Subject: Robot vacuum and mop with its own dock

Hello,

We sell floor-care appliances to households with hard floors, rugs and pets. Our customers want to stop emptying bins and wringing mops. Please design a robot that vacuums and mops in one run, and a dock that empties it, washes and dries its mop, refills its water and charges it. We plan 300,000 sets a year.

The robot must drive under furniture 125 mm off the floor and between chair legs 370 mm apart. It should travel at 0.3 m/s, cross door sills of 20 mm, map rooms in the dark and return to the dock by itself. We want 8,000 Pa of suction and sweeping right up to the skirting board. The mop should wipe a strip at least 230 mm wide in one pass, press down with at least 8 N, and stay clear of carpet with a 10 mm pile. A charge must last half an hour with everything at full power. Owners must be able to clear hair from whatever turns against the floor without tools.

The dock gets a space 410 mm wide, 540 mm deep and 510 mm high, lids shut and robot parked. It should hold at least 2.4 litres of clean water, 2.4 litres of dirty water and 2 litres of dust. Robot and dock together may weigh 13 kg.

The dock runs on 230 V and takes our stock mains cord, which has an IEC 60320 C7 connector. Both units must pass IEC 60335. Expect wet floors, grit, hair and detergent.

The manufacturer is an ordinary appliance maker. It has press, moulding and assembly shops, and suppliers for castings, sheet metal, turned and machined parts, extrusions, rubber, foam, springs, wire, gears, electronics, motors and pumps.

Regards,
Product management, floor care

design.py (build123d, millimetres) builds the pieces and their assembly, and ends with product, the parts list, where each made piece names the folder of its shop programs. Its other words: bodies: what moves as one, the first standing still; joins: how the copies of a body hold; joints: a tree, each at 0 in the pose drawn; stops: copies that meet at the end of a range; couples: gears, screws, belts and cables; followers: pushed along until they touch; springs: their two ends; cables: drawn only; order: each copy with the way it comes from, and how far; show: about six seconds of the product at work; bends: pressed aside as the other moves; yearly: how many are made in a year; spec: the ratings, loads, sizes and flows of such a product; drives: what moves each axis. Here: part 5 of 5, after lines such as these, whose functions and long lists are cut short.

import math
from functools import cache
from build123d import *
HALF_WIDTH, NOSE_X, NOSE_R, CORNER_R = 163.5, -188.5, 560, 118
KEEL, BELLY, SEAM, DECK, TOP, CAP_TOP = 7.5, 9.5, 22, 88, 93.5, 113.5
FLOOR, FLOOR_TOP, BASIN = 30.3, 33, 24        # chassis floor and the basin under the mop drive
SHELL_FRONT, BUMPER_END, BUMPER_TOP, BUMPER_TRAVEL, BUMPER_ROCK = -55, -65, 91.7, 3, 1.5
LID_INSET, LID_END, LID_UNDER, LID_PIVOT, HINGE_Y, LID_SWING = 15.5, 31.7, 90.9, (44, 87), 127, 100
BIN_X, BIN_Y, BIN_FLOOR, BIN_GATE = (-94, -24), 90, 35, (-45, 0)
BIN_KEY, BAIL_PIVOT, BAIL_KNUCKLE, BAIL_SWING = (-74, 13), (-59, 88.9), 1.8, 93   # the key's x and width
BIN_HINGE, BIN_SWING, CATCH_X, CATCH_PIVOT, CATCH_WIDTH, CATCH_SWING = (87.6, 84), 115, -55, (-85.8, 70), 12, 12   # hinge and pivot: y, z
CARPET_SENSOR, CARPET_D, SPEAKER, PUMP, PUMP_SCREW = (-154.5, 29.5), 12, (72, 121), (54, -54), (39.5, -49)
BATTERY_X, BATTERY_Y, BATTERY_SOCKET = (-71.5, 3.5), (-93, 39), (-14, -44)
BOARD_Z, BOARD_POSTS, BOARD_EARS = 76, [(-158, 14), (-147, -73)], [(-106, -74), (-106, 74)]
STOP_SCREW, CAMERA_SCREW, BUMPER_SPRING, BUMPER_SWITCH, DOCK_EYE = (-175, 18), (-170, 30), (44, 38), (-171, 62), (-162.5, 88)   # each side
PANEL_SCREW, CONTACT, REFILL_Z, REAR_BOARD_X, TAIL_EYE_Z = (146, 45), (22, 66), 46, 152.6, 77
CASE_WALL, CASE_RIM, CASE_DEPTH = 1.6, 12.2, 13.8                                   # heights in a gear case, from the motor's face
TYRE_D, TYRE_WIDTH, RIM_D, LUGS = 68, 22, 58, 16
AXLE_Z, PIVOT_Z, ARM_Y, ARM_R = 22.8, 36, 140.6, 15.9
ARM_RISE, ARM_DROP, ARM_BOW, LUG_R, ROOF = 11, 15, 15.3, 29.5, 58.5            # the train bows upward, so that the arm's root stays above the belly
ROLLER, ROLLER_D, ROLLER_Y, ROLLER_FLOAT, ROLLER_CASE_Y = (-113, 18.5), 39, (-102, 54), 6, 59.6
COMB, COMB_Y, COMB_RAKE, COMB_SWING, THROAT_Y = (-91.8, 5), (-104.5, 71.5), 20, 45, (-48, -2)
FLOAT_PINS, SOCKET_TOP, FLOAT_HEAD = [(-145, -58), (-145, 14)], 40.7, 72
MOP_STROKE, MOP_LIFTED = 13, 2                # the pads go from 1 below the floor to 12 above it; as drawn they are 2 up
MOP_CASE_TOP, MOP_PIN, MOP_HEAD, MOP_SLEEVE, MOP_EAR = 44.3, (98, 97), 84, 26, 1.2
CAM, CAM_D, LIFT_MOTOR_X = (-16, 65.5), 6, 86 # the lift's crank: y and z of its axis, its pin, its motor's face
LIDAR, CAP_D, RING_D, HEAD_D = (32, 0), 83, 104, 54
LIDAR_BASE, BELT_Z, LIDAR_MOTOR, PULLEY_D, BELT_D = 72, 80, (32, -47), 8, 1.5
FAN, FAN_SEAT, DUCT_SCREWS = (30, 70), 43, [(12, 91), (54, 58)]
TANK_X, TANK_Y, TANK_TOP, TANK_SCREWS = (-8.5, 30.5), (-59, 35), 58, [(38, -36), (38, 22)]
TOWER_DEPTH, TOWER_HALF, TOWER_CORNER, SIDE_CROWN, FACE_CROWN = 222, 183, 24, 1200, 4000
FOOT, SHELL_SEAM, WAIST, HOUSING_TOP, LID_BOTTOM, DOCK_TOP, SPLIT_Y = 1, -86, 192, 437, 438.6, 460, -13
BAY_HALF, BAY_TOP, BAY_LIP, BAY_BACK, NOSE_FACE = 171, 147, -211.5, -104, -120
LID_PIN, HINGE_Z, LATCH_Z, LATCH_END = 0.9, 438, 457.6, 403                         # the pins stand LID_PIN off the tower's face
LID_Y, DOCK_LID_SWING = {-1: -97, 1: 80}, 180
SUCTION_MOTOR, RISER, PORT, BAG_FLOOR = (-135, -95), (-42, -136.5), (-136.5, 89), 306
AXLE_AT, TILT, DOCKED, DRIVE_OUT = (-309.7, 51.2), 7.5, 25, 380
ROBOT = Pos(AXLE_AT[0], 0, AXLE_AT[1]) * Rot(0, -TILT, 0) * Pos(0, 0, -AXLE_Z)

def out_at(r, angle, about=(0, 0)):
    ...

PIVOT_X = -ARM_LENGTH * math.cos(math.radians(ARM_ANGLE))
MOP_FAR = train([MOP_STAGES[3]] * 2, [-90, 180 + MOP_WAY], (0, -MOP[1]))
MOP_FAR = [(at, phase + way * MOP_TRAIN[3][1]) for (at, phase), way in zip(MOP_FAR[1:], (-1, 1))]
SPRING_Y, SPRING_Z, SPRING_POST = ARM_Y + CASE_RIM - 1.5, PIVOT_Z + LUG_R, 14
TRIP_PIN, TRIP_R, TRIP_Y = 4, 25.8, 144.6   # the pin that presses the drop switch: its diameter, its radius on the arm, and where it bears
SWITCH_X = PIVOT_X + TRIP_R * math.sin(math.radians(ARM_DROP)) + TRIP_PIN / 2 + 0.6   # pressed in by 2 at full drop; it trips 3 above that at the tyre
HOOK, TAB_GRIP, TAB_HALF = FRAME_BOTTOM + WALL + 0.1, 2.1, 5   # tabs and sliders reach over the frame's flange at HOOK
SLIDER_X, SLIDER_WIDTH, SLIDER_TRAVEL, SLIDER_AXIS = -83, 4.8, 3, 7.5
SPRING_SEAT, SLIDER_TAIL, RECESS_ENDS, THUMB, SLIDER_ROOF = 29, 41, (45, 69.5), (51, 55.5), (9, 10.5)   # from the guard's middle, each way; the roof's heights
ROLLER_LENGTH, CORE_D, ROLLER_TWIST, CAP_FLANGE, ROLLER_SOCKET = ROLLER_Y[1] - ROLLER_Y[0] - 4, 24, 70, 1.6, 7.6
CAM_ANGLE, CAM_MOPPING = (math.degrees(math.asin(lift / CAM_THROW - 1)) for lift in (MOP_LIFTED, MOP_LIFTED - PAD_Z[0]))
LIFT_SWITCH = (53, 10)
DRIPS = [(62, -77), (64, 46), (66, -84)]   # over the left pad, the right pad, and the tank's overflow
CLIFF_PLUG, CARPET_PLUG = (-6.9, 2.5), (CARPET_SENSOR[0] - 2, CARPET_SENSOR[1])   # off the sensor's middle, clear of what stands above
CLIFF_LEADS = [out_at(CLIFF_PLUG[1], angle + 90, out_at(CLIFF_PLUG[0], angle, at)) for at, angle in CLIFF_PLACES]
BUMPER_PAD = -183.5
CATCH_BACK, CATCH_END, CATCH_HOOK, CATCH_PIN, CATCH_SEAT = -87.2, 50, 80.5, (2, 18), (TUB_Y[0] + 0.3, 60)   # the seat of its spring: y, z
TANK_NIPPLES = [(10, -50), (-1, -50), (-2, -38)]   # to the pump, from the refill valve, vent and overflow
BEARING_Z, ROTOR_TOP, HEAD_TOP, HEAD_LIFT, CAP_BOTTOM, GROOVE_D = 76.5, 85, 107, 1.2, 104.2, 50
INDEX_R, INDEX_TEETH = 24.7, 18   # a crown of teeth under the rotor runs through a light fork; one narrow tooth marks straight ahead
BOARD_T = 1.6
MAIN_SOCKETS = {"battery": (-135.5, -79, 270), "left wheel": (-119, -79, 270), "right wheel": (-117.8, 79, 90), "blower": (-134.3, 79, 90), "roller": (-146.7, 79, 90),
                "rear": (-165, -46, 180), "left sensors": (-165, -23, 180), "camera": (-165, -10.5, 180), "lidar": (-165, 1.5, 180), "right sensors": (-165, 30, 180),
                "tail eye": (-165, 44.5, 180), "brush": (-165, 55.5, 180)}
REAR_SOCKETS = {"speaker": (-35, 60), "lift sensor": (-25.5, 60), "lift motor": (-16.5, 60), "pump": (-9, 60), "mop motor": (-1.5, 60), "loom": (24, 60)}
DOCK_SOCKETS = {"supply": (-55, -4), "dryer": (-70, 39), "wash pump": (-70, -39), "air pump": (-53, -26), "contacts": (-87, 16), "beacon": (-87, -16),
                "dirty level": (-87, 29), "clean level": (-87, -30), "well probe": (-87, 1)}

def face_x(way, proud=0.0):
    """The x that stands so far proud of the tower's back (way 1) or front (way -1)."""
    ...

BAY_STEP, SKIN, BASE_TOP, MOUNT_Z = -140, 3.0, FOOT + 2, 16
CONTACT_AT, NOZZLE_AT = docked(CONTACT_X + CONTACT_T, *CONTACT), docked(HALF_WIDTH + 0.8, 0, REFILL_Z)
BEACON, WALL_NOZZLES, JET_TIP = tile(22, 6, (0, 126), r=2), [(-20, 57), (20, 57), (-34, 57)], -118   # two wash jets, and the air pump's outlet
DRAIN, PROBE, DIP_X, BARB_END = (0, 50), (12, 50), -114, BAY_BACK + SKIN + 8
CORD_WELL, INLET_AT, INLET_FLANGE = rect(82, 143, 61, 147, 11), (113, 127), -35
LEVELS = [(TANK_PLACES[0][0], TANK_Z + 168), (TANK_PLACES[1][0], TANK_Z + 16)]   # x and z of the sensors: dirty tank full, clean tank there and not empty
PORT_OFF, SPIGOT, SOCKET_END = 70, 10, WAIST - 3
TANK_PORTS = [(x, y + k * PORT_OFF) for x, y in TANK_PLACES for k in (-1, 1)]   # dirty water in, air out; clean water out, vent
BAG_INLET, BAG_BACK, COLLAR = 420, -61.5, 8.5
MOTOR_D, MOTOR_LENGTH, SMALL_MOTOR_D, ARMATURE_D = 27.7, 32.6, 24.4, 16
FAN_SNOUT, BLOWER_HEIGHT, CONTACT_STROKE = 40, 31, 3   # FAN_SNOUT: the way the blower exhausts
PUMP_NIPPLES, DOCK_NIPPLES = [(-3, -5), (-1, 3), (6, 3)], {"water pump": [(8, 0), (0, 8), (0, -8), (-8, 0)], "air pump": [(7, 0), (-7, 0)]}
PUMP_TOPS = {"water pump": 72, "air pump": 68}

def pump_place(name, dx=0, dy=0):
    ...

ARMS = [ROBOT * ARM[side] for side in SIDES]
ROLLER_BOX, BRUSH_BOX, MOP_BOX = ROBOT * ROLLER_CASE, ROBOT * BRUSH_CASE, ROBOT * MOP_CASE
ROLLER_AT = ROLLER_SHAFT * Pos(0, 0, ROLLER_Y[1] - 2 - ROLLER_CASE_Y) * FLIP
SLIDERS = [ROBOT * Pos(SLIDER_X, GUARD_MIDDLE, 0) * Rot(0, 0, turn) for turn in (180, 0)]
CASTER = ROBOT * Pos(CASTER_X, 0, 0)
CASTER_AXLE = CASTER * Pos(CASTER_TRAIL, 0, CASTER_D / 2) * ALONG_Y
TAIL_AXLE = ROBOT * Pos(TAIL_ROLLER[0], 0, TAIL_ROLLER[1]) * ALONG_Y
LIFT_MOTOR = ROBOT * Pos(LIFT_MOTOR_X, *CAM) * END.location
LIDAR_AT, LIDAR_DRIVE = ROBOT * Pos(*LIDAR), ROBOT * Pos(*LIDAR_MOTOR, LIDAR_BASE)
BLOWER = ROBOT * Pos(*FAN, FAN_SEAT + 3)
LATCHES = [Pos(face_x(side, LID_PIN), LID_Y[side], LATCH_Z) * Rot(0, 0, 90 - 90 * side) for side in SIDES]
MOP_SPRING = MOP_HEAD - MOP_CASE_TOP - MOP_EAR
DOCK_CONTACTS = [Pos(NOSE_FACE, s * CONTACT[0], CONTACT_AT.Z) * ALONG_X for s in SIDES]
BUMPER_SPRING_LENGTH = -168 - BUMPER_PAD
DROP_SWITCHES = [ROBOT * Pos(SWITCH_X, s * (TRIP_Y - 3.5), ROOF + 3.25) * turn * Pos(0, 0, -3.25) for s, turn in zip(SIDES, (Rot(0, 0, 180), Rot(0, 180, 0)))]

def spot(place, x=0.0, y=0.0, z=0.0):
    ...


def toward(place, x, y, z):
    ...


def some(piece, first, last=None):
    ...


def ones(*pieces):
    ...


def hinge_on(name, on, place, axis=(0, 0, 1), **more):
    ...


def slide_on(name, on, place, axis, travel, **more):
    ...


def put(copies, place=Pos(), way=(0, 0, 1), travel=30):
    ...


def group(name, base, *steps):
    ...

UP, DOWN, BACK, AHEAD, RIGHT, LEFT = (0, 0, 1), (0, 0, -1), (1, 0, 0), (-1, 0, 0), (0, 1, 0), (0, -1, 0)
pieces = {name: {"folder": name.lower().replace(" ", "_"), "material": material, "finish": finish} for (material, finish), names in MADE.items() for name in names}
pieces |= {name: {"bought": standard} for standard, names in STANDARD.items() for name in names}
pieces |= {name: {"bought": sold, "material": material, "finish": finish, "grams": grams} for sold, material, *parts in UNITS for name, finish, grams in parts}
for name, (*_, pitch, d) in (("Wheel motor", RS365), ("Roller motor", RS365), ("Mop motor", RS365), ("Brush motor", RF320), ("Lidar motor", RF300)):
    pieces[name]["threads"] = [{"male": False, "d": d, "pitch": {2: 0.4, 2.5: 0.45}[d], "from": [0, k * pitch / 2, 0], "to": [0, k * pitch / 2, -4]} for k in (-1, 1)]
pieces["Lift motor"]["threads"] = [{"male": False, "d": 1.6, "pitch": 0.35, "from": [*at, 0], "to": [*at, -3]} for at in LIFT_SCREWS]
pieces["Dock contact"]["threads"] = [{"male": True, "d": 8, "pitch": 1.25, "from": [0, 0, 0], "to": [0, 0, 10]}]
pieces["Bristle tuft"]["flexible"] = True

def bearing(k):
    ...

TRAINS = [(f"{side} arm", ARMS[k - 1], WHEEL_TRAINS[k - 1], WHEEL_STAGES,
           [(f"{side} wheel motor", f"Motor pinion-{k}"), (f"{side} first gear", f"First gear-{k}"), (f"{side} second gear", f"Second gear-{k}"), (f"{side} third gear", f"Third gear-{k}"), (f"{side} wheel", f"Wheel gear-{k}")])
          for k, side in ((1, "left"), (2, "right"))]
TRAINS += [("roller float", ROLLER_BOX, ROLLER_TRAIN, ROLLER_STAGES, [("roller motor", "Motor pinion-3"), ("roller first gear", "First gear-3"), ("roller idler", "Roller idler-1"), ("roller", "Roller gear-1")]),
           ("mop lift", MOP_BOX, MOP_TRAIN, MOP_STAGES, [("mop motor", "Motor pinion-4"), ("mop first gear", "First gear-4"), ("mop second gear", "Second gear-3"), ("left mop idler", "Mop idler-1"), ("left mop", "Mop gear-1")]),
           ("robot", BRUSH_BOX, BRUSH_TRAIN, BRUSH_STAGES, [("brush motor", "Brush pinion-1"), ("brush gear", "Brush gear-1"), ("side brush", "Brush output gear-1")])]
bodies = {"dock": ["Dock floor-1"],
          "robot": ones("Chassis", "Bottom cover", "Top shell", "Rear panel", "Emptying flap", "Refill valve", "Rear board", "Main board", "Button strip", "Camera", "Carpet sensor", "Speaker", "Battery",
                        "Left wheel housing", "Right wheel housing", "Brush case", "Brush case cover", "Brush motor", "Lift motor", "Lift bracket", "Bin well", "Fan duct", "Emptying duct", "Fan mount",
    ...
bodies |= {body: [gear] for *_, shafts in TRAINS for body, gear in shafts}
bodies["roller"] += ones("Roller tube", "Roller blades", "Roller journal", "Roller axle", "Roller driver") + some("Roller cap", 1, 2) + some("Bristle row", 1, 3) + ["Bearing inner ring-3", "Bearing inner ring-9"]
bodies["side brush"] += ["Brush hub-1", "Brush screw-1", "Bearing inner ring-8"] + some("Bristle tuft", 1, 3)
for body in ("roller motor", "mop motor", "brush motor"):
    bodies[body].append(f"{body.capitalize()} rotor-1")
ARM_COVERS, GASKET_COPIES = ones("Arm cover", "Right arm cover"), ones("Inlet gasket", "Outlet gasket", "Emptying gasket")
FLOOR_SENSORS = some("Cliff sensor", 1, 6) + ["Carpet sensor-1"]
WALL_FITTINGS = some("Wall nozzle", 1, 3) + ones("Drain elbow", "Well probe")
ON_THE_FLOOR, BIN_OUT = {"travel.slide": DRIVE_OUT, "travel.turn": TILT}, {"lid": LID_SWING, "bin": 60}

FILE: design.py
PITCH_LINE = ROBOT * Pos(-ROBOT.position.Z / math.sin(math.radians(TILT)), 0, 0)   # where the robot's sole meets the floor
joints = [{"name": "travel", "type": "turn-slide", "on": "dock", "moves": "robot", "at": spot(PITCH_LINE), "axis": AHEAD, "about": RIGHT,
           "range": {"slide": [-DOCKED, DRIVE_OUT], "turn": [0, TILT]}, "lifts_off": True, "comes_out": True, "after": {"travel.slide": DRIVE_OUT}, "holds_by": ["Tyre-1", "Ramp-1"]},
          slide_on("roller float", "robot", ROBOT * Pos(*FLOAT_PINS[0], 50), UP, [0, ROLLER_FLOAT], holds_by="load"),
          slide_on("mop lift", "robot", ROBOT * Pos(*MOP_PIN, 50), UP, [-MOP_LIFTED, MOP_STROKE - MOP_LIFTED]),
          {**hinge_on("bumper", "robot", ROBOT * Pos(STOP_SCREW[0], 0, FLOOR), BACK), "type": "turn-slide", "about": toward(ROBOT, *UP),
           "range": {"slide": [0, BUMPER_TRAVEL], "turn": [-BUMPER_ROCK, BUMPER_ROCK]}, "after": {"bumper.slide": round(STOP_SCREW[1] * math.sin(math.radians(BUMPER_ROCK)), 1)}},
          hinge_on("lid", "robot", ROBOT * Pos(LID_PIVOT[0], 0, LID_PIVOT[1]), RIGHT, range=[0, LID_SWING], holds_by="hand"),
          slide_on("bin", "robot", ROBOT * Pos(sum(BIN_X) / 2, 0, DECK), UP, [0, BIN_OUT["bin"]], comes_out=True, holds_by="hand", after={"lid": LID_SWING}),
          hinge_on("comb", "roller float", ROBOT * Pos(COMB[0], 0, COMB[1]), RIGHT, range=[0, COMB_SWING], holds_by="load"),
          hinge_on("lift cam", "robot", LIFT_MOTOR), hinge_on("fan", "robot", BLOWER), hinge_on("lidar", "robot", LIDAR_AT * Pos(0, 0, BELT_Z)), hinge_on("lidar motor", "robot", LIDAR_DRIVE),
          hinge_on("caster", "robot", CASTER * Pos(0, 0, FLOOR), holds_by="load", after=ON_THE_FLOOR), hinge_on("caster wheel", "caster", CASTER_AXLE), hinge_on("tail roller", "robot", TAIL_AXLE),
          hinge_on("bin catch", "bin", ROBOT * Pos(CATCH_X, *CATCH_PIVOT), BACK, range=[0, CATCH_SWING], after=BIN_OUT),
          hinge_on("bin lid", "bin", ROBOT * Pos(sum(BIN_X) / 2, *BIN_HINGE), AHEAD, range=[0, BIN_SWING], holds_by="hand", after={**BIN_OUT, "bin catch": CATCH_SWING}),
          hinge_on("bin handle", "bin lid", ROBOT * Pos(BAIL_PIVOT[0], 0, BAIL_PIVOT[1]), RIGHT, range=[0, BAIL_SWING], after={"lid": LID_SWING})]
stops = [{"joint": joint, "at": at, "between": list(between)} for joint, at, *between in (
    ("roller float", 0, "Roller frame-1", "Chassis-1"), ("roller float", ROLLER_FLOAT, "Roller frame-1", "Float pin-1"), ("mop lift", -MOP_LIFTED, "Mop case-1", "Chassis-1"),
    ("bumper.slide", 0, "Bumper-1", "Bumper stop screw-1"), ("bumper.slide", BUMPER_TRAVEL, "Bumper-1", "Bumper stop screw-1"), ("lid", 0, "Lid-1", "Top shell-1"), ("lid", LID_SWING, "Lid hinge-1", "Top shell-1"),
    ("bin", 0, "Bin-1", "Bin well-1"), ("bin handle", 0, "Bin handle-1", "Bin lid-1"), ("bin handle", BAIL_SWING, "Bin handle-1", "Bin lid-1"),
    ("bin catch", 0, "Bin catch-1", "Bin-1"), ("bin catch", CATCH_SWING, "Bin catch-1", "Bin-1"), ("bin lid", 0, "Bin lid-1", "Bin-1"), ("bin lid", BIN_SWING, "Bin lid-1", "Bin-1"),
    ("comb", 0, "Comb-1", "Roller frame-1"), ("comb", COMB_SWING, "Comb-1", "Roller frame-1"))]
springs = [{"copy": "Catch spring-1", "from": ["bin catch", spot(ROBOT, CATCH_X, CATCH_BACK, CATCH_SEAT[1])], "to": ["bin", spot(ROBOT, CATCH_X, *CATCH_SEAT)]}]
joins, order, followers = [], [], [{"joint": "mop lift", "between": ones("Mop case", "Lift cam"), "toward": -1}]
for k, (side, s, dock_side) in enumerate((("left", -1, "bag"), ("right", 1, "tank")), 1):
    arm, housing = f"{side.capitalize()} wheel arm-1", f"{side.capitalize()} wheel housing-1"
    lid, tower = f"{dock_side.capitalize()} lid-1", f"{dock_side.capitalize()} housing-1"
    bodies[f"{side} arm"] = [arm, ARM_COVERS[k - 1], f"Axle bush-{k}", f"Wheel motor-{k}", f"Bearing outer ring-{k}", *some("Gear pin", 3 * k - 2, 3 * k), *some("Motor screw", 2 * k - 1, 2 * k), *some("Case screw", 4 * k - 3, 4 * k)]
    bodies[f"{side} wheel motor"].append(f"Wheel motor rotor-{k}")
    bodies[f"{side} wheel"] += [f"{piece}-{k}" for piece in ("Axle", "Wheel hub", "Tyre", "Bearing inner ring")]
    bodies[f"{side} mop"] += [f"{piece}-{k}" for piece in ("Spindle", "Mop holder", "Mop magnet", "Hook disc", "Loop disc", "Mop pad")] + [f"Bearing inner ring-{n + k}" for n in (3, 5)]
    joints += [hinge_on(f"{side} arm", "robot", ROBOT * Pos(PIVOT_X, s * 130, PIVOT_Z), LEFT, range=[-ARM_DROP, ARM_RISE], after=ON_THE_FLOOR, lifted=True),
               hinge_on(f"{dock_side} lid", "dock", Pos(face_x(-s, LID_PIN), LID_Y[s], HINGE_Z), (0, -s, 0), range=[0, DOCK_LID_SWING], holds_by="hand", after={f"{dock_side} latch": 30}),
               hinge_on(f"{dock_side} latch", f"{dock_side} lid", LATCHES[k - 1], LEFT, range=[0, 185], holds_by="hand")]
    bodies[f"{side} drop switch"] = [f"Drop switch plunger-{k}"]
    bodies[f"{side} dock contact"] = [f"Dock contact plunger-{k}"]
    bodies[f"{side} slider"] = [f"Guard slider-{k}"]
    joints += [slide_on(f"{side} slider", "roller float", SLIDERS[k - 1] * Pos(0, THUMB[1], SLIDER_AXIS), LEFT, [0, SLIDER_TRAVEL])]
    stops += [{"joint": f"{side} slider", "at": at, "between": [f"Guard slider-{k}", other]} for at, other in ((0, "Roller guard-1"), (SLIDER_TRAVEL, "Roller frame-1"))]
    springs += [{"copy": f"Slider spring-{k}", "from": ["roller float", spot(SLIDERS[k - 1], 0, SPRING_SEAT, SLIDER_AXIS)], "to": [f"{side} slider", spot(SLIDERS[k - 1], 0, SLIDER_TAIL, SLIDER_AXIS)]}]
    joints += [slide_on(f"{side} drop switch", "robot", DROP_SWITCHES[k - 1] * Pos(0, 3.5, 3.25), AHEAD, [0, 2.4]), slide_on(f"{side} dock contact", "dock", DOCK_CONTACTS[k - 1], UP, [0, CONTACT_STROKE])]
    followers += [{"joint": f"{side} drop switch", "between": [f"Drop switch plunger-{k}", arm], "toward": -1},
                  {"joint": f"{side} dock contact", "between": [f"Dock contact plunger-{k}", f"Charging contact-{k}"], "toward": -1}]
    stops += [{"joint": f"{side} arm", "at": at, "between": [arm, housing]} for at in (-ARM_DROP, ARM_RISE)] + [{"joint": f"{dock_side} lid", "at": at, "between": [lid, tower]} for at in (0, DOCK_LID_SWING)]
    springs += [{"copy": f"Wheel spring-{k}", "from": [f"{side} arm", spot(ROBOT, PIVOT_X + 4, s * SPRING_Y, SPRING_Z)], "to": ["robot", spot(ROBOT, SPRING_POST, s * SPRING_Y, SPRING_Z)]},
                {"copy": f"Mop spring-{k}", "from": ["mop lift", spot(ROBOT, MOP_PIN[0], s * MOP_PIN[1], MOP_HEAD - MOP_SPRING)], "to": ["robot", spot(ROBOT, MOP_PIN[0], s * MOP_PIN[1], MOP_HEAD)]},
                {"copy": f"Bumper spring-{k}", "from": ["bumper", spot(ROBOT, BUMPER_PAD, s * BUMPER_SPRING[0], BUMPER_SPRING[1])], "to": ["robot", spot(ROBOT, BUMPER_PAD + BUMPER_SPRING_LENGTH, s * BUMPER_SPRING[0], BUMPER_SPRING[1])]}]
    joins += [[f"{a}-{k}", b if b[-1].isdigit() else f"{b}-{k}", how] for a, b, how in (
        ("Bearing outer ring", arm, "press"), ("Bearing inner ring", "Axle", "press"), ("Axle bush", ARM_COVERS[k - 1], "press"), ("Axle", "Wheel gear", "press"), ("Axle", "Wheel hub", "press"), ("Tyre", "Wheel hub", "overmould"),
        ("Motor pinion", "Wheel motor rotor", "press"), ("Spindle", "Mop gear", "press"), ("Mop magnet", "Mop holder", "glue"), ("Mop magnet", "Spindle", "magnet"),
        ("Hook disc", "Mop holder", "glue"), ("Loop disc", "Mop pad", "glue"), ("Bail pin", "Bin lid-1", "press"), ("Bin hinge pin", "Bin-1", "press"), ("Comb pin", "Roller guard-1", "press"),
        ("Mop guide pin", "Chassis-1", "press"), ("Float pin", "Chassis-1", "press"), ("Side window", "Bumper-1", "glue"), ("Lid hinge", "Lid-1", "weld"),
        ("Charging contact", "Rear board-1", "solder"), ("Roller cap", "Roller tube-1", "glue"), ("Tank seal", "Dock tank cap", "glue"), ("Tank seal", "Dock tank", "press"), ("Dock tank cap", "Dock tank", "snap"), ("Level sensor", "Tank housing-1", "glue"), ("Latch scoop", tower, "glue"),
        ("Dock tank", "Tank housing-1", "rests"), ("Front foot", "Dock floor-1", "glue"), ("Rear foot", "Dock floor-1", "glue"), ("Motor mount", "Suction motor-1", "press"))]
    joins += [[f"Bearing inner ring-{n + k}", f"Mop gear-{k}", "press"] for n in (3, 5)] + [[f"Bearing outer ring-{n + k}", case, "press"] for n, case in ((3, "Mop case-1"), (5, "Mop case cover-1"))]
    joins += [[pin, tower, "press"] for pin in some("Lid pin", 2 * k - 1, 2 * k)] + [[pin, lid, "press"] for pin in some("Latch pin", 2 * k - 1, 2 * k)]
    joins += [[pin, arm, "press"] for pin in some("Gear pin", 3 * k - 2, 3 * k)]
joins += [[a if a[-1].isdigit() else f"{a}-1", b if b[-1].isdigit() else f"{b}-1", how] for a, b, how in (
    ("Ramp", "Dock floor", "snap"), ("Wash tray", "Dock floor", "rests"), ("Dust port", "Front shell", "glue"), ("Dust hose", "Dust port", "press"), ("Fill nozzle", "Front shell", "press"),
    ("Beacon", "Front shell", "glue"), ("Mains cord", "Mains inlet", "press"), ("Dust bag", "Bag riser", "press"), ("Bag riser", "Bag box", "weld"), ("Lid gasket", "Bag lid", "glue"),
    ("Standpipe-1", "Dock tank-1", "glue"), ("Standpipe-2", "Dock tank-1", "glue"), ("Standpipe-3", "Dock tank-2", "glue"), ("Tank valve", "Dock tank-2", "glue"), ("Float valve", "Standpipe-2", "glue"),
    ("Dryer duct", "Front shell", "weld"), ("Hose barb-4", "Fill nozzle", "press"),
    ("Emptying flap", "Rear panel", "glue"), ("Bin flap", "Bin", "glue"),   # each along one edge only, about which it bends open
    ("Button strip", "Top shell", "glue"),   # by its rim; each key dips on its own
    ("Refill valve", "Rear panel", "glue"), ("Bumper strip", "Bumper", "glue"), ("Camera window", "Bumper", "glue"), ("Caster pin", "Caster fork", "press"),
    ("Suction boot", "Roller frame", "press"), ("Roller case", "Roller frame", "weld"), ("Bearing outer ring-3", "Roller case", "press"), ("Bearing inner ring-3", "Roller gear", "press"),
    ("Bearing outer ring-9", "Roller case cover", "press"), ("Bearing inner ring-9", "Roller gear", "press"), ("Tail eye", "Rear panel", "glue"), ("Index sensor", "Lidar base", "glue"),
    ("Roller axle", "Roller gear", "press"), ("Roller axle", "Roller driver", "press"), ("Roller journal", "Roller cap-2", "press"),
    ("Roller blades", "Roller tube", "glue"), ("Motor pinion-3", "Roller motor rotor", "press"), ("Motor pinion-4", "Mop motor rotor", "press"), ("Brush pinion", "Brush motor rotor", "press"),
    ("Bearing outer ring-8", "Brush case cover", "press"), ("Bearing inner ring-8", "Brush output gear", "press"),
    ("Lift cam", "Lift motor shaft", "press"), ("Port flap", "Bin", "glue"), ("Bin seal", "Bin lid", "glue"), ("Catch pin", "Bin", "press"), ("Bin filter", "Bin", "press"),
    ("Filter magnet", "Bin filter", "press"),
    ("Fan mount", "Fan duct", "press"), ("Blower", "Fan mount", "press"), ("Muffler", "Blower", "glue"), ("Fan pad", "Blower", "glue"), ("Water tank", "Water tank floor", "weld"),
    ("Lidar bearing inner ring", "Lidar base", "press"), ("Lidar bearing outer ring", "Lidar rotor", "press"), ("Lidar head", "Lidar rotor", "weld"), ("Speaker", "Chassis", "glue"),
    ("Lidar coil", "Lidar base", "glue"), ("Lidar pulley", "Lidar motor rotor", "press"))]
joins += [[copy, "Chassis-1", "press"] for copy in FLOOR_SENSORS]
joins += [[pin, f"{case} case-1", "press"] for case, first, last in (("Roller", 7, 8), ("Mop", 9, 12), ("Brush", 13, 13)) for pin in some("Gear pin", first, last)]
joins += [[copy, "Bin well-1", "glue"] for copy in GASKET_COPIES]
joins += [[duct, base, "glue"] for duct in ones("Fan duct", "Emptying duct") for base in ones("Chassis", "Bin well")]   # a bead of sealant that peels off; the screws hold them
joins += [[copy, "Tank housing-1", "glue"] for copy in some("Tank socket", 1, 4)]
joins += [[f"Hose barb-{k}", f"Tank socket-{k}", "press"] for k in (1, 2, 3)]
joins += [[copy, "Front shell-1", "glue"] for copy in WALL_FITTINGS]
joins += [[copy, base, "glue"] for piece, base in (("Bristle row", "Roller blades-1"), ("Bristle tuft", "Brush hub-1")) for copy in some(piece, 1, 3)]   # tufted in and moulded in

couples = [{"follows": "lidar motor", "drive": "lidar", "between": ones("Lidar pulley", "Lidar rotor"), "belt": "Lidar belt-1"},
           {"follows": "right mop idler", "drive": "left mop idler", "ratio": -1, "between": ["Mop idler-2", "Mop idler-1"]},
           {"follows": "right mop", "drive": "right mop idler", "ratio": -1, "between": ["Mop gear-2", "Mop idler-2"]}]
for carrier, frame, shafts, stages, members in TRAINS:
    joints += [hinge_on(body, carrier, frame * Pos(*shaft[0], CASE_DEPTH / 2)) for shaft, (body, _) in zip(shafts, members)]
    couples = [{"follows": a[0], "drive": b[0], "ratio": -driven / driving, "between": [a[1], b[1]]} for a, b, (_, driving, driven) in zip(members, members[1:], stages)][::-1] + couples
joints += [hinge_on(body, "mop lift", MOP_BOX * Pos(*shaft[0], CASE_DEPTH / 2)) for body, shaft in zip(("right mop idler", "right mop"), MOP_FAR)]


# ---------------------------------------------------------------- order of assembly
def motor_steps(k, can, rotor, frame):
    """A motor with its pinion goes on its case from outside, and is screwed from inside."""
    return [group(f"motor {k}", [can, rotor], put(f"Motor pinion-{k}", frame, UP, 8)), put(f"@motor {k}", frame, DOWN, 35), put(some("Motor screw", 2 * k - 1, 2 * k), frame)]


for k, (side, frame) in enumerate(zip(("Left", "Right"), ARMS), 1):
    order += [group(f"wheel module {k}", f"{side} wheel arm-1", put(bearing(k), frame, DOWN), *motor_steps(k, f"Wheel motor-{k}", f"Wheel motor rotor-{k}", frame),
                    group(f"wheel {k}", f"Wheel hub-{k}", put(f"Tyre-{k}", frame), put(f"Axle-{k}", frame, DOWN, 40)), put(f"@wheel {k}", frame, DOWN, 55),
                    put(some("Gear pin", 3 * k - 2, 3 * k), frame), put([f"First gear-{k}", f"Third gear-{k}"], frame), put(f"Second gear-{k}", frame), put(f"Wheel gear-{k}", frame),
                    group(f"arm cover {k}", ARM_COVERS[k - 1], put(f"Axle bush-{k}", frame, DOWN)), put(f"@arm cover {k}", frame), put(some("Case screw", 4 * k - 3, 4 * k), frame))]
order += [
    group("roller", "Roller tube-1", put("Roller blades-1", ROLLER_AT, UP, 160), *[put(f"Bristle row-{k + 1}", ROLLER_AT, (*out_at(1, 60 + 120 * k + ROLLER_TWIST / 2), 0)) for k in range(3)],
          put("Roller cap-1", ROLLER_AT, DOWN), put("Roller cap-2", ROLLER_AT), put("Roller journal-1", ROLLER_AT), put("Roller bush-1", ROLLER_AT)),
    group("roller drive", "Roller case-1", put(bearing(3), ROLLER_BOX, DOWN), *motor_steps(3, "Roller motor-1", "Roller motor rotor-1", ROLLER_BOX), put(some("Gear pin", 7, 8), ROLLER_BOX),
          put("First gear-3", ROLLER_BOX), put("Roller idler-1", ROLLER_BOX), put("Roller gear-1", ROLLER_BOX), put("Roller axle-1", ROLLER_BOX, DOWN), put("Roller driver-1", ROLLER_BOX, DOWN),
          put("Roller case cover-1", ROLLER_BOX), put(some("Case screw", 9, 12), ROLLER_BOX), put(bearing(9), ROLLER_BOX)),
    group("roller head", "Roller frame-1", put("@roller drive", ROLLER_BOX, UP, 45), put("Suction boot-1", ROBOT),
          {"put": ["@roller"], "turn": {"at": spot(ROLLER_AT), "axis": toward(ROBOT, *BACK), "angle": 9}, "path": [toward(ROBOT, 0, -5, -0.8), toward(ROBOT, 0, 0, -50)]}),
    group("roller module", "Roller guard-1", *[{"put": [f"Guard slider-{k}"], "path": [toward(at, 0, -SLIDER_TRAVEL - 2.7, 0), toward(at, 0, 0, 20)]} for k, at in enumerate(SLIDERS, 1)],
          put(some("Slider spring", 1, 2), ROBOT),
          {"put": ["@roller head"], "path": [toward(ROBOT, TAB_GRIP + 0.2, 0, 0), toward(ROBOT, 0, 0, 40)], "aside": {f"Guard slider-{k}": toward(at, 0, -SLIDER_TRAVEL + 0.1, 0) for k, at in enumerate(SLIDERS, 1)}},
          put("Comb-1", ROBOT, DOWN), put("Comb pin-1", ROBOT, LEFT), put("Comb pin-2", ROBOT, RIGHT)),
    group("well", "Bin well-1", put(GASKET_COPIES[0], ROBOT, (0.3, 0, 1), 45), put(GASKET_COPIES[1:], ROBOT, (-0.3, 0, 1), 60)),
    group("brush module", "Brush case-1", put(ones("Brush motor", "Brush motor rotor"), BRUSH_BOX, DOWN, 35), put(some("Small motor screw", 1, 2), BRUSH_BOX), put("Brush pinion-1", BRUSH_BOX),
          put("Gear pin-13", BRUSH_BOX), put("Brush gear-1", BRUSH_BOX), put("Brush output gear-1", BRUSH_BOX), put("Brush case cover-1", BRUSH_BOX), put(bearing(8), BRUSH_BOX)),
    group("mop module", "Mop case-1", put(bearing(4), MOP_BOX, DOWN), put(bearing(5), MOP_BOX, DOWN), *motor_steps(4, "Mop motor-1", "Mop motor rotor-1", MOP_BOX), put(some("Gear pin", 9, 12), MOP_BOX),
          *[put(gear, MOP_BOX) for gear in ("First gear-4", "Mop idler-1", "Mop idler-2", "Mop gear-1", "Mop gear-2", "Second gear-3", "Mop case cover-1")], put(some("Case screw", 13, 17), MOP_BOX),
          put(bearing(6), MOP_BOX), put(bearing(7), MOP_BOX), put(some("Spindle", 1, 2), MOP_BOX, UP, 45)),
    group("caster", "Caster fork-1", put("Caster wheel-1", ROBOT, DOWN), put("Caster pin-1", ROBOT, RIGHT)),
    group("lift drive", "Lift bracket-1", put(ones("Lift motor", "Lift motor shaft"), ROBOT), put(some("Lift motor screw", 1, 2), LIFT_MOTOR), put("Lift cam-1", LIFT_MOTOR)),
    group("bottom", "Bottom cover-1", put("Tail roller-1", ROBOT)),
    group("tank", "Water tank floor-1", put("Water tank-1", ROBOT)),
    group("lidar", "Lidar base-1", put(ones("Lidar motor", "Lidar motor rotor"), ROBOT, DOWN), put(some("Small motor screw", 3, 4), ROBOT), put("Lidar pulley-1", ROBOT), put("Index sensor-1", ROBOT, DOWN),
          put(ones("Lidar bearing inner ring", "Lidar bearing outer ring"), ROBOT), put("Lidar coil-1", ROBOT), put("Lidar rotor-1", ROBOT), {"put": ["Lidar belt-1"], "in_place": "wound"}, put("Ranging module-1", ROBOT),
          put(some("Sensor screw", 10, 11), ROBOT), put("Lidar head-1", ROBOT)),
    group("top", "Top shell-1", put("Button strip-1", ROBOT, DOWN), put(some("Lid hinge", 1, 2), ROBOT, DOWN), put("Turret cap-1", ROBOT), put(some("Small screw", 1, 3), ROBOT, DOWN),
          put("@lidar", ROBOT, DOWN, 90), put(some("Fitting screw", 9, 12), ROBOT, DOWN)),
    group("panel", "Rear panel-1", put(ones("Emptying flap", "Refill valve", "Tail eye"), ROBOT, BACK), put("Rear board-1", ROBOT, AHEAD), put(some("Rear board screw", 1, 2), ROBOT, AHEAD),
          put(some("Charging contact", 1, 2), ROBOT, BACK)),

    group("bumper", "Bumper-1", put(ones("Bumper strip", "Camera window") + some("Side window", 1, 2), ROBOT, AHEAD, 120)),
    group("bin", "Bin-1", put("Bin flap-1", ROBOT, (0.3, 0, 1), 45), put("Port flap-1", ROBOT, (-0.2, 0.2, 1), 60),
          group("filter", "Bin filter-1", put("Filter magnet-1", ROBOT, AHEAD)), put("@filter", ROBOT),
          group("bin lid", "Bin lid-1", put("Bin seal-1", ROBOT, DOWN), put("Bin handle-1", ROBOT), put("Bail pin-1", ROBOT, LEFT), put("Bail pin-2", ROBOT, RIGHT)), put("@bin lid", ROBOT),
          put("Bin hinge pin-1", ROBOT, AHEAD), put("Bin hinge pin-2", ROBOT, BACK), put("Catch spring-1", ROBOT, LEFT), put("Bin catch-1", ROBOT, LEFT), put("Catch pin-1", ROBOT, AHEAD, 50)),
    group("side brush", "Brush hub-1", put(some("Bristle tuft", 1, 3), ROBOT, DOWN)),
    *[group(f"mop {k}", f"Mop holder-{k}", put(f"Mop magnet-{k}", ROBOT), put([f"Hook disc-{k}", f"Loop disc-{k}"], ROBOT, DOWN), put(f"Mop pad-{k}", ROBOT, DOWN)) for k in (1, 2)],
    group("robot", "Chassis-1", put(FLOOR_SENSORS, ROBOT, DOWN), put("@caster", ROBOT, DOWN), put("Caster washer-1", ROBOT), put("Caster screw-1", ROBOT),
          put(some("Light fork", 1, 3) + some("Dock eye", 1, 2) + ones("Speaker", "Dosing pump", "Battery socket"), ROBOT), put(["Pump screw-1"] + some("Sensor screw", 1, 7), ROBOT),
          put("@wheel module 1", ROBOT, UP, 90), put("@wheel module 2", ROBOT, UP, 90),
          put(ones("Left wheel housing", "Right wheel housing"), ROBOT, UP, 60), put(some("Module screw", 1, 6), ROBOT), put(some("Wheel spring", 1, 2), ROBOT),
          *[put([f"Drop switch-{k}", f"Drop switch plunger-{k}"], ROBOT) for k in (1, 2)], put(some("Sensor screw", 8, 9), ROBOT),
          put("@roller module", ROBOT, UP, 90), put(some("Float pin", 1, 2), ROBOT, UP, 45), put("@brush module", ROBOT, UP, 80), put(some("Module screw", 13, 15), ROBOT),
          put("@mop module", ROBOT, UP, 80), put(some("Mop spring", 1, 2), ROBOT), put(some("Mop guide pin", 1, 2), ROBOT, UP, 60),
          {"put": ["@lift drive"], "path": [toward(ROBOT, -5, 0, 0), toward(ROBOT, 0, 0, 50)]}, put(some("Bracket screw", 1, 2), ROBOT),
          put(ones("Fan duct", "Emptying duct"), ROBOT, UP, 50), put("@tank", ROBOT, UP, 50), put(some("Module screw", 7, 12), ROBOT),
          put("Fan mount-1", ROBOT), put(ones("Blower", "Blower impeller"), ROBOT, UP, 40), put(ones("Muffler", "Fan pad"), ROBOT), put("@well", ROBOT, UP, 60), put("Camera-1", ROBOT), put(some("Fitting screw", 1, 2), ROBOT),
          put("Main board-1", ROBOT), put(some("Fitting screw", 5, 8), ROBOT), put("@panel", ROBOT, BACK, 140), put(some("Fitting screw", 3, 4), ROBOT), put(some("Bumper spring", 1, 2), ROBOT),
          put("@top", ROBOT, UP, 90), put(some("Shell screw", 1, 4) + some("Well screw", 1, 2), ROBOT, DOWN, 60), put("@bumper", ROBOT, AHEAD, 130), put(some("Bumper stop screw", 1, 2), ROBOT, DOWN),
          put("@bin", ROBOT, UP, 60), put("Lid-1", ROBOT), put("Battery-1", ROBOT, DOWN), put("@bottom", ROBOT, DOWN, 45), put(some("Cover screw", 1, 10), ROBOT, DOWN),
          put("@side brush", ROBOT, DOWN), put("Brush screw-1", ROBOT, DOWN), put("@mop 1", ROBOT, DOWN), put("@mop 2", ROBOT, DOWN)),
    group("front", "Front shell-1", put(ones("Dust port", "Fill nozzle", "Beacon") + WALL_FITTINGS, way=AHEAD, travel=120), put(["Dryer duct-1", "Hose barb-4"], way=BACK, travel=40),
          *[put([f"Dock contact-{k}", f"Dock contact plunger-{k}"], way=AHEAD, travel=120) for k in (1, 2)], put(some("Contact nut", 1, 2), way=BACK, travel=40)),
    group("rear", "Rear shell-1", put("Mains inlet-1", way=AHEAD, travel=65), put(some("Inlet screw", 1, 2), way=AHEAD, travel=65), put("Mains cord-1", way=BACK, travel=45)),
    *[group(f"dock tank {k}", f"Dock tank-{k}", *[put(copy, travel=220) for copy in fittings], group(f"tank cap {k}", f"Dock tank cap-{k}", put(f"Tank seal-{k}", way=DOWN)), put(f"@tank cap {k}"))
      for k, fittings in ((1, ["Standpipe-1", "Standpipe-2", "Float valve-1"]), (2, ["Standpipe-3", "Tank valve-1"]))],
    group("tank housing", "Tank housing-1", put(some("Tank socket", 1, 4), travel=260), put(some("Hose barb", 1, 3), way=DOWN), put(some("Level sensor", 1, 2), way=(0, 0.1, 1), travel=260)),
    group("bag box", "Bag box-1", put("Bag riser-1", travel=160)),
    group("bag lid", "Bag lid-1", put("Lid gasket-1", way=DOWN)),
    {"put": ["Dock floor-1"]}, put(some("Front foot", 1, 2) + some("Rear foot", 1, 2), way=DOWN), put("Wash tray-1"),
    put(ones("Power supply", "Wash pump", "Air pump", "Dock board"), travel=100), put(some("Unit screw", 1, 6) + some("Unit screw", 9, 12), travel=100),
    put("Board hood-1", travel=100), put(some("Hood screw", 1, 2), travel=100), put("Dryer-1", travel=100), put(some("Unit screw", 7, 8), travel=100),
    put("@front", travel=200), put(some("Base screw", 1, 6), way=DOWN), put("Dust hose-1", way=BACK, travel=150),
    put("Bag housing-1", travel=170), put("@tank housing", travel=170), put(some("Tower screw", 1, 4), travel=260), put("@rear", way=BACK, travel=100), put(some("Rear screw", 1, 8), way=BACK), put(some("Base screw", 7, 8), way=DOWN),
    *[put(copy, travel=260) for copy in ("Motor mount-1", "Suction motor-1", "Motor mount-2", "Motor shroud-1", "@bag box", some("Tower screw", 5, 7), "Motor filter-1", "@dock tank 1", "@dock tank 2")],
    {"put": ["Dust bag-1"], "path": [[-COLLAR - 0.3, 0, 0], [0, 0, 160]]},
    put("Latch scoop-1", way=AHEAD), put("Latch scoop-2", way=BACK), put("@bag lid", travel=60), put("Tank lid-1", travel=60), put("Latch-1", way=AHEAD), put("Latch-2", way=BACK),
    *[put(f"{pin}-{k}", way=LEFT if k % 2 else RIGHT, travel=18) for pin in ("Lid pin", "Latch pin") for k in range(1, 5)],
    put("Ramp-1"), put("@robot", way=AHEAD, travel=DRIVE_OUT),
]


# ---------------------------------------------------------------- wires and hoses
POWER, SIGNAL, RETURN, SINGLE, MAINS, HOSE = "#b3261e plastic", "#e0c341 plastic", "#202020 plastic", "#c25a1e plastic", "black rubber", "#dfe9ee rubber"
DROP_LEAD = (SWITCH_X + 4.5, TRIP_Y - 6)


def at_point(x, y, z, way=UP, body="robot"):
    """One end of a lead: its body, its place, and the way that the lead leaves."""
    return body, (x, y, z), way


def in_dock(x, y, z, way=UP):
    return "dock", (x, y, z), way


def on_side(side, place, z):
    return at_point(place[0], side * place[1], z)


def main_plug(name, aside=0.0, d=1.2):
    x, y, facing = MAIN_SOCKETS[name]
    return at_point(*out_at(aside, facing - 90, out_at(-3, facing, (x, y))), BOARD_Z + BOARD_T + d / 2 + 0.1, (*out_at(1, facing), 0))


def rear_plug(name):
    across, z = REAR_SOCKETS[name]
    return at_point(REAR_BOARD_X - BOARD_T, -across, z, AHEAD)


def dock_plug(name, aside=0.0, ahead=0.0):
    x, y = DOCK_SOCKETS[name]
    return in_dock(x - ahead, y + aside, MOUNT_Z + BOARD_T)


def pump_nipple(k):
    return at_point(PUMP[0] + PUMP_NIPPLES[k][0], PUMP[1] + PUMP_NIPPLES[k][1], FLOOR_TOP + 22)


def dock_nipple(name, k):
    return in_dock(*pump_place(name, *DOCK_NIPPLES[name][k]), PUMP_TOPS[name] + 8)


def tank_barb(k):
    return in_dock(*TANK_PORTS[k], SOCKET_END - 9, DOWN)


def wall_barb(place):
    return in_dock(BARB_END, *place, BACK)


def level_lead(k):
    x, z = LEVELS[k]
    return in_dock(x, SPLIT_Y + 7.5, z - 13, DOWN)


def lead(d, finish, start, end, *between):
    """A smooth run from one end through its way points to the other."""
    frame, carrier = (Pos(), "dock") if end[0] == "dock" else (ROBOT, "robot")
    points = [Vector(p) for p in (start[1], *between, end[1])]
    ways = [Vector(start[2])] + [(q - p) * (r - q).length ** 2 + (r - q) * (q - p).length ** 2 for p, q, r in zip(points, points[1:], points[2:])] + [-Vector(end[2])]
    on = [start[0]] + [carrier] * len(between) + [end[0]]
    ways = [way.normalized() for way in ways]
    across = [ways[-1].cross(Vector(AHEAD if abs(ways[-1].Z) > 0.5 else UP))]
    for way in ways[-2::-1]:
        across.insert(0, (across[0] - way * way.dot(across[0])).normalized())
    wire = max(d / 2, 0.8)
    cores = [(wire, finish, wire / 2), (wire, RETURN, -wire / 2)] if finish in (POWER, SIGNAL) else [(d, finish, 0)]
    return [{"d": size, "finish": colour, "through": [[body, spot(frame, *(p + side * aside)), toward(frame, *way)] for body, p, way, side in zip(on, points, ways, across)]} for size, colour, aside in cores]


# Rails of the robot: 14.4 V, 8 A from the protected battery; 5 V, 3 A from the main board's converter; 3.3 V, 0.8 A from its regulator;
#   20 V, 1.2 A from the dock's contacts, through the rear board's fuse and diodes to its charger, which gives the battery 1.2 A up to 16.8 V and reads its thermistor.
# Drivers on the main board, each by the lead of its name. Bridges that limit the current to the joint's peak torque: wheel motors 1 A, roller motor 2.1 A, mop motor 1.6 A,
#   side brush motor and lift motor 0.3 A; roller, mops and side brush also have a shunt, by which a jam is stopped. Lidar motor and dosing pump: a low-side switch each.
#   Speaker: an amplifier. Blower: 14.4 V and a speed signal to its own driver.
#   Camera, ranging module and lidar motor have their 5 V through a high-side switch, which the computer opens on the dock, so that the charge can end.
# Inputs of the controller: wheel encoders (in the wheel motors' leads), drop switches, cliff, bumper, carpet and lift sensors, the lidar's index sensor, dock eyes and tail eye.
#   Camera and ranging module go to the computer (serial). Mop, lift, pump and speaker go by the rear loom and the rear board. Any button, a drop switch or a cliff stops all drives.
#   The main board's magnetic switch goes to the computer: without bin or filter, neither the blower nor the dock's suction starts.
# Rails of the dock: 230 V, 2.5 A from the inlet to the supply, whose relay switches the suction motor; 20 V, 4.5 A from the supply to the dock board,
#   which switches pumps, valve, dryer, contacts and relay; 5 V from its regulator for the beacon, the tanks' level sensors and the well probe.
cables = [
    *lead(3, HOSE, at_point(HALF_WIDTH - 7.7, -4, REFILL_Z, LEFT), at_point(*TANK_NIPPLES[1], TANK_TOP + 5),   # refill hose
          (123, -49, 67), (29, -67, 83), (19, -63, 83)),
    *lead(3, HOSE, at_point(*TANK_NIPPLES[0], TANK_TOP + 5), pump_nipple(0),   # tank to pump
          (34, -57, 83)),
    *lead(3, HOSE, pump_nipple(2), at_point(*DRIPS[0], 40),   # pump to the left pad
          (60, -61, 69.5), (60.5, -75.5, 65.5), (61, -79.5, 56.5)),
    *lead(3, HOSE, pump_nipple(1), at_point(*DRIPS[1], 40),   # pump to the right pad
          (69, -29, 86), (66, 2, 63), (54, 24, 59)),
    *lead(3, HOSE, at_point(*TANK_NIPPLES[2], TANK_TOP + 5), at_point(*DRIPS[2], 40),   # overflow
          (5, -44, 79), (38, -67, 76), (62, -76, 59)),
    *lead(3, POWER, at_point(*BATTERY_SOCKET, FLOOR + 8), main_plug("battery", 0, 3),   # battery
          (-10, -64, 70), (-19, -92, 72), (-44, -95, 68), (-97, -99, 70), (-131, -88, 78)),
    *lead(2.5, POWER, rear_plug("loom"), main_plug("rear", 0, 2.5),   # rear loom
          (103, -38, 63), (99, -52, 66), (-40, -97, 79), (-104, -91, 74), (-143, -67, 65), (-170, -55, 73)),
    *lead(2.4, POWER, at_point(FAN[0] - 18, FAN[1], FAN_SEAT + 30, AHEAD), main_plug("blower", 0, 2.4),   # blower
          (-25, 94, 80), (-95, 103, 80)),
    *lead(2, POWER, at_point(PIVOT_X, -(ARM_Y - MOTOR_LENGTH - 1.2), PIVOT_Z + 9, RIGHT, "left arm"), main_plug("left wheel", 2, 2),   # left wheel motor
          (-61, -100, 46), (-107, -96, 70)),
    *lead(2, POWER, at_point(PIVOT_X, ARM_Y - MOTOR_LENGTH - 1.2, PIVOT_Z + 9, LEFT, "right arm"), main_plug("right wheel", -2, 2),   # right wheel motor
          (-84, 94, 57), (-97, 97, 64)),
    *lead(1.6, POWER, at_point(-139.5, ROLLER_CASE_Y - MOTOR_LENGTH, 56, LEFT, "roller float"), main_plug("roller", 0, 1.6),   # roller motor
          (-119, 16, 62), (-115, 74, 70), (-131, 88, 82)),
    *lead(1.6, POWER, at_point(-99, 123, 67.8), main_plug("brush", 0, 1.6),   # side brush motor
          (-100, 121, 76), (-143, 84, 75), (-173, 68, 77)),
    *lead(2, POWER, at_point(98.9, 6.8, 74, BACK, "mop lift"), rear_plug("mop motor"),   # mop motor, with a bow for the lift
          (110, 15, 73), (121, 24, 70), (133, 13, 64)),
    *lead(1.2, POWER, at_point(LIFT_MOTOR_X - 24, CAM[0], CAM[1] + 2, AHEAD), rear_plug("lift motor"),   # lift motor
          (58, -13, 69), (66, -5, 70), (80, -10, 74), (94, -9, 80)),
    *lead(1.2, POWER, at_point(PUMP[0] + 10, PUMP[1], FLOOR_TOP + 14, BACK), rear_plug("pump"),   # dosing pump
          (71, -51, 58), (124, -12, 68), (132, -2, 67)),
    *lead(1.2, SIGNAL, at_point(*SPEAKER, FLOOR_TOP + 7), rear_plug("speaker"),   # speaker
          (76, 96, 47), (95, 83, 61)),
    *lead(1.2, SIGNAL, at_point(LIFT_SWITCH[0], LIFT_SWITCH[1] + 4, FLOOR_TOP + 11), rear_plug("lift sensor"),   # lift sensor
          (64.5, 19, 63.5), (69, 20.5, 65)),
    *lead(1.2, SIGNAL, at_point(-166, -11, 58, BACK), main_plug("camera"),   # camera
          (-150, -23, 60), (-160, -38, 69), (-175, -21, 77)),
    *lead(1.2, SIGNAL, at_point(*LIDAR, BEARING_Z + 4, DOWN), main_plug("lidar", 1),   # ranging module
          (25, 9.5, 65), (9, 33, 65), (0, 50, 68.5), (-25.5, 93.5, 70), (-37.5, 98.5, 70), (-93.5, 92.5, 68), (-135.5, 53, 68.5), (-147, 43, 70), (-168.5, 23, 74.5), (-172, 12.5, 77)),
    *lead(1.2, SIGNAL, at_point(LIDAR[0], LIDAR[1] + INDEX_R, LIDAR_BASE - 3, DOWN), main_plug("lidar", 3),   # lidar's index sensor
          (15, 39, 69), (-14, 86, 70), (-20, 93, 69), (-37, 95, 67), (-89, 97, 66), (-147, 39, 72), (-168, 12, 75)),
    *lead(1.2, SIGNAL, at_point(HALF_WIDTH - 8, 0, TAIL_EYE_Z, AHEAD), main_plug("tail eye"),   # tail eye
          (27, 95, 79), (-35, 110, 77), (-52, 107, 73), (-99, 100, 65), (-163, 54, 72), (-167, 49, 71)),
    *lead(1.2, POWER, at_point(LIDAR_MOTOR[0], LIDAR_MOTOR[1] + 8, LIDAR_BASE - 12.5, DOWN), main_plug("lidar", -1),   # lidar motor
          (32, -42, 53), (31, -57, 53), (21, -61, 68), (-16, -90, 68), (-39, -98, 64), (-88, -96, 63), (-112, -76, 67), (-136, -43, 67), (-158, -29, 70), (-172, -13, 80)),
    *lead(1.2, SIGNAL, on_side(-1, DROP_LEAD, ROOF + 6.5), main_plug("left wheel", -3),   # left drop switch
          (-90, -104, 75)),
    *lead(1.2, SIGNAL, on_side(1, DROP_LEAD, ROOF + 6.5), main_plug("right wheel", 3),   # right drop switch
          (-112, 84, 77)),
    *lead(1.2, SIGNAL, at_point(*CLIFF_LEADS[4], FLOOR + 5), main_plug("left sensors", -3.75),   # left rear cliff sensor
          (20, -149, 74), (-34, -144, 77), (-77, -109, 76), (-95, -94, 73), (-139, -54, 68), (-171, -42, 73)),
    *lead(1.2, SIGNAL, at_point(*CLIFF_LEADS[2], FLOOR + 5), main_plug("left sensors", -2.25),   # left corner cliff sensor
          (-120, -106, 55), (-128, -74, 60), (-152, -35, 67), (-171, -30, 66), (-173, -28, 73)),
    *lead(1.2, SIGNAL, at_point(*CLIFF_LEADS[0], FLOOR + 5), main_plug("left sensors", 0.75),   # left front cliff sensor
          (-167, -49, 48), (-169, -37, 66), (-169, -26, 79)),
    *lead(1.2, SIGNAL, at_point(*CLIFF_LEADS[5], FLOOR + 5), main_plug("right sensors", 3.75),   # right rear cliff sensor
          (21, 148, 74), (-4, 142, 77), (-42, 110, 77), (-53, 104, 76), (-89, 94, 73), (-144, 65, 71), (-168, 53, 72), (-170, 41, 77)),
    *lead(1.2, SIGNAL, at_point(*CLIFF_LEADS[3], FLOOR + 5), main_plug("right sensors", 2.25),   # right corner cliff sensor
          (-118, 142, 43), (-141, 120, 61), (-163, 90, 67), (-178, 52, 73)),
    *lead(1.2, SIGNAL, at_point(*CLIFF_LEADS[1], FLOOR + 5), main_plug("right sensors", -0.75),   # right front cliff sensor
          (-180, 41, 66), (-173, 31, 79)),
    *lead(1.2, SIGNAL, on_side(-1, DOCK_EYE, FLOOR_TOP + 28), main_plug("left sensors", -0.75),   # left dock eye
          (-169, -84, 72), (-174, -76, 72), (-172, -39, 65)),
    *lead(1.2, SIGNAL, on_side(1, DOCK_EYE, FLOOR_TOP + 28), main_plug("right sensors", 0.75),   # right dock eye
          (-168, 75, 74), (-177, 48, 72)),
    *lead(1.2, SIGNAL, on_side(-1, (BUMPER_SWITCH[0], BUMPER_SWITCH[1] - 4), FLOOR_TOP + 11), main_plug("left sensors", 2.25),   # left bumper sensor
          (-175, -36, 64)),
    *lead(1.2, SIGNAL, on_side(1, (BUMPER_SWITCH[0], BUMPER_SWITCH[1] - 4), FLOOR_TOP + 11), main_plug("right sensors", -2.25),   # right bumper sensor
          (-177, 37, 74)),
    *lead(1.2, SIGNAL, at_point(*CARPET_PLUG, FLOOR + 5), main_plug("right sensors", -3.75),   # carpet sensor
          (-163, 29, 41), (-165, 28, 47)),
    *lead(6, HOSE, wall_barb(DRAIN), tank_barb(0),   # drain to the dirty tank
          (-76, 0, 56), (-58, 2, 97), (-72, 5, 139), (-109, 12, 156), (-146, 14, 156), (-150, 14, 158)),
    *lead(6, HOSE, tank_barb(2), dock_nipple("water pump", 0),   # clean tank to wash pump
          (-63, -44, 120)),
    *lead(5, HOSE, dock_nipple("water pump", 3), wall_barb(WALL_NOZZLES[0]),   # left wash jet
          (-80, -71, 90), (-78, -53, 100), (-70, -32, 90), (-75, -22, 66)),
    *lead(5, HOSE, dock_nipple("water pump", 1), wall_barb(WALL_NOZZLES[1]),   # right wash jet
          (-71, -58, 97), (-67, -25, 99), (-67, -1, 79), (-74, 13, 64)),
    *lead(5, HOSE, dock_nipple("water pump", 2), in_dock(NOSE_FACE + 19, 0, NOZZLE_AT.Z, BACK),   # fill nozzle
          (-74, -70, 100), (-76, -50, 105), (-79, -16, 100), (-86, -6, 97)),
    *lead(6, HOSE, dock_nipple("air pump", 0), tank_barb(1),   # air line to the dirty tank
          (-62, -29, 124), (-76, -2, 134), (-114, 73, 159), (-134, 105, 155), (-160, 150, 164)),
    *lead(5, HOSE, dock_nipple("air pump", 1), wall_barb(WALL_NOZZLES[2]),   # air pump's exhaust, into the bay
          (-49, -91, 82), (-53, -77, 96), (-65, -50, 85), (-68, -44, 76)),
    *lead(5, MAINS, in_dock(-40, *INLET_AT, AHEAD), in_dock(-26, 36, 72),   # mains
          (-58, 104, 123), (-59, 80, 113), (-58, 78, 112)),
    *lead(5, MAINS, in_dock(-24, -36, 72), in_dock(SUCTION_MOTOR[0] + 39.5, SUCTION_MOTOR[1] + 6, 236, BACK),   # suction motor
          (-24, -53, 145), (-54, -78, 188), (-83, -88, 233)),
    *lead(3, POWER, in_dock(-44, -4, 34, AHEAD), dock_plug("supply"),   # 20 V and relay
          (-53, -2, 29)),
    *lead(2.4, POWER, in_dock(-60, 84, 50, BACK), dock_plug("dryer"),   # dryer
          (-59, 55, 36)),
    *lead(2, POWER, in_dock(-60, -74, 30, BACK), dock_plug("wash pump", ahead=1.25),   # wash pump
          (-68, -40, 27)),
    *lead(2, POWER, in_dock(-42, -80, 28, RIGHT), dock_plug("air pump"),   # air pump
          (-57, -51, 31), (-53, -27, 26)),
    *lead(1.6, SINGLE, in_dock(NOSE_FACE + 15, -CONTACT[0], CONTACT_AT.Z, BACK), dock_plug("contacts", -1.25),   # left contact
          (-80, -48, 32), (-86, 2, 33)),
    *lead(1.6, SINGLE, in_dock(NOSE_FACE + 15, CONTACT[0], CONTACT_AT.Z, BACK), dock_plug("contacts", 1.25),   # right contact
          (-71, 50, 35)),
    *lead(1.6, SIGNAL, in_dock(NOSE_FACE + 8, 0, 126, BACK), dock_plug("beacon"),   # beacon
          (-102, -5, 125), (-78, -52, 38), (-87, -18, 25)),
    *lead(1.2, SIGNAL, level_lead(0), dock_plug("dirty level"),   # dirty tank's level sensor
          (-111, -2, 302), (-111, 1, 190), (-68, 45, 122), (-67, 52, 38), (-84, 30, 26)),
    *lead(1.2, SIGNAL, level_lead(1), dock_plug("clean level"),   # clean tank's level sensor
          (-102, -2, 206), (-107, -1, 205), (-109, -4, 180), (-82, -34, 112), (-75, -42, 86), (-77, -50, 34)),
    *lead(1.2, SIGNAL, in_dock(BAY_BACK + SKIN + 2, *PROBE, BACK), dock_plug("well probe"),   # well probe
          (-70, 46, 49), (-68, 53, 40)),
]


def rolled(mm):
    """Degrees that the two wheels turn over so much travel."""
    turn = round(math.degrees(mm / (TYRE_D / 2)))
    return {"travel.slide": mm, "left wheel": turn, "right wheel": -turn}


product = {
    "name": "Robot vacuum and mop with emptying, washing and drying dock", "yearly": 300000,
    "pieces": pieces, "bodies": bodies, "joins": joins, "joints": joints, "stops": stops, "couples": couples, "springs": springs, "cables": cables, "order": order,
    "bends": [[tuft, other] for tuft in some("Bristle tuft", 1, 3) for other in some("Bristle row", 1, 3) + ["Roller blades-1"]],
    "followers": followers,
    "drives": [{"joint": joint, "by": list(by), "rated": rated, "peak": peak, "speed": speed} for joint, rated, peak, speed, *by in (
        ("left wheel", 0.3, 0.8, 510, "Wheel motor-1", "Wheel motor rotor-1"), ("right wheel", 0.3, 0.8, 510, "Wheel motor-2", "Wheel motor rotor-2"),
        ("roller", 0.07, 0.2, 7200, *ones("Roller motor", "Roller motor rotor")), ("side brush", 0.03, 0.1, 1200, *ones("Brush motor", "Brush motor rotor")),
        ("left mop", 0.4, 0.9, 1080, *ones("Mop motor", "Mop motor rotor")), ("lift cam", 0.12, 0.25, 150, *ones("Lift motor", "Lift motor shaft")),
        ("lidar", 0.005, 0.015, 2160, *ones("Lidar motor", "Lidar motor rotor")), ("fan", 0.009, 0.015, 180000, *ones("Blower", "Blower impeller")))],
    "show": [{"move": {**rolled(60), "travel.turn": 1.2, "lidar": 360, "lift cam": 90 - CAM_ANGLE}, "seconds": 1.2},
             {"move": {**rolled(200), "travel.turn": 4.3, "lidar": 900, "side brush": 360, "comb": COMB_SWING}, "seconds": 1.6, "steady": True},
             {"move": {**rolled(DRIVE_OUT), "travel.turn": TILT, "left arm": ARM_RISE, "right arm": ARM_RISE, "roller float": 1, "lidar": 1440, "side brush": 1080, "roller": 1440, "left mop": 360, "fan": 1440}, "seconds": 1.6, "steady": True},
             {"move": {"lift cam": 180 - CAM_MOPPING - CAM_ANGLE, "lidar": 2160, "side brush": 1800, "roller": 2880, "left mop": 1080, "fan": 2880}, "seconds": 1.6, "steady": True}],
    "spec": {"grams": 4560 + 7240, "size": [None, 2 * TOWER_HALF, DOCK_TOP], "volts": 230, "hot": {"Dryer-1": 60}},
}
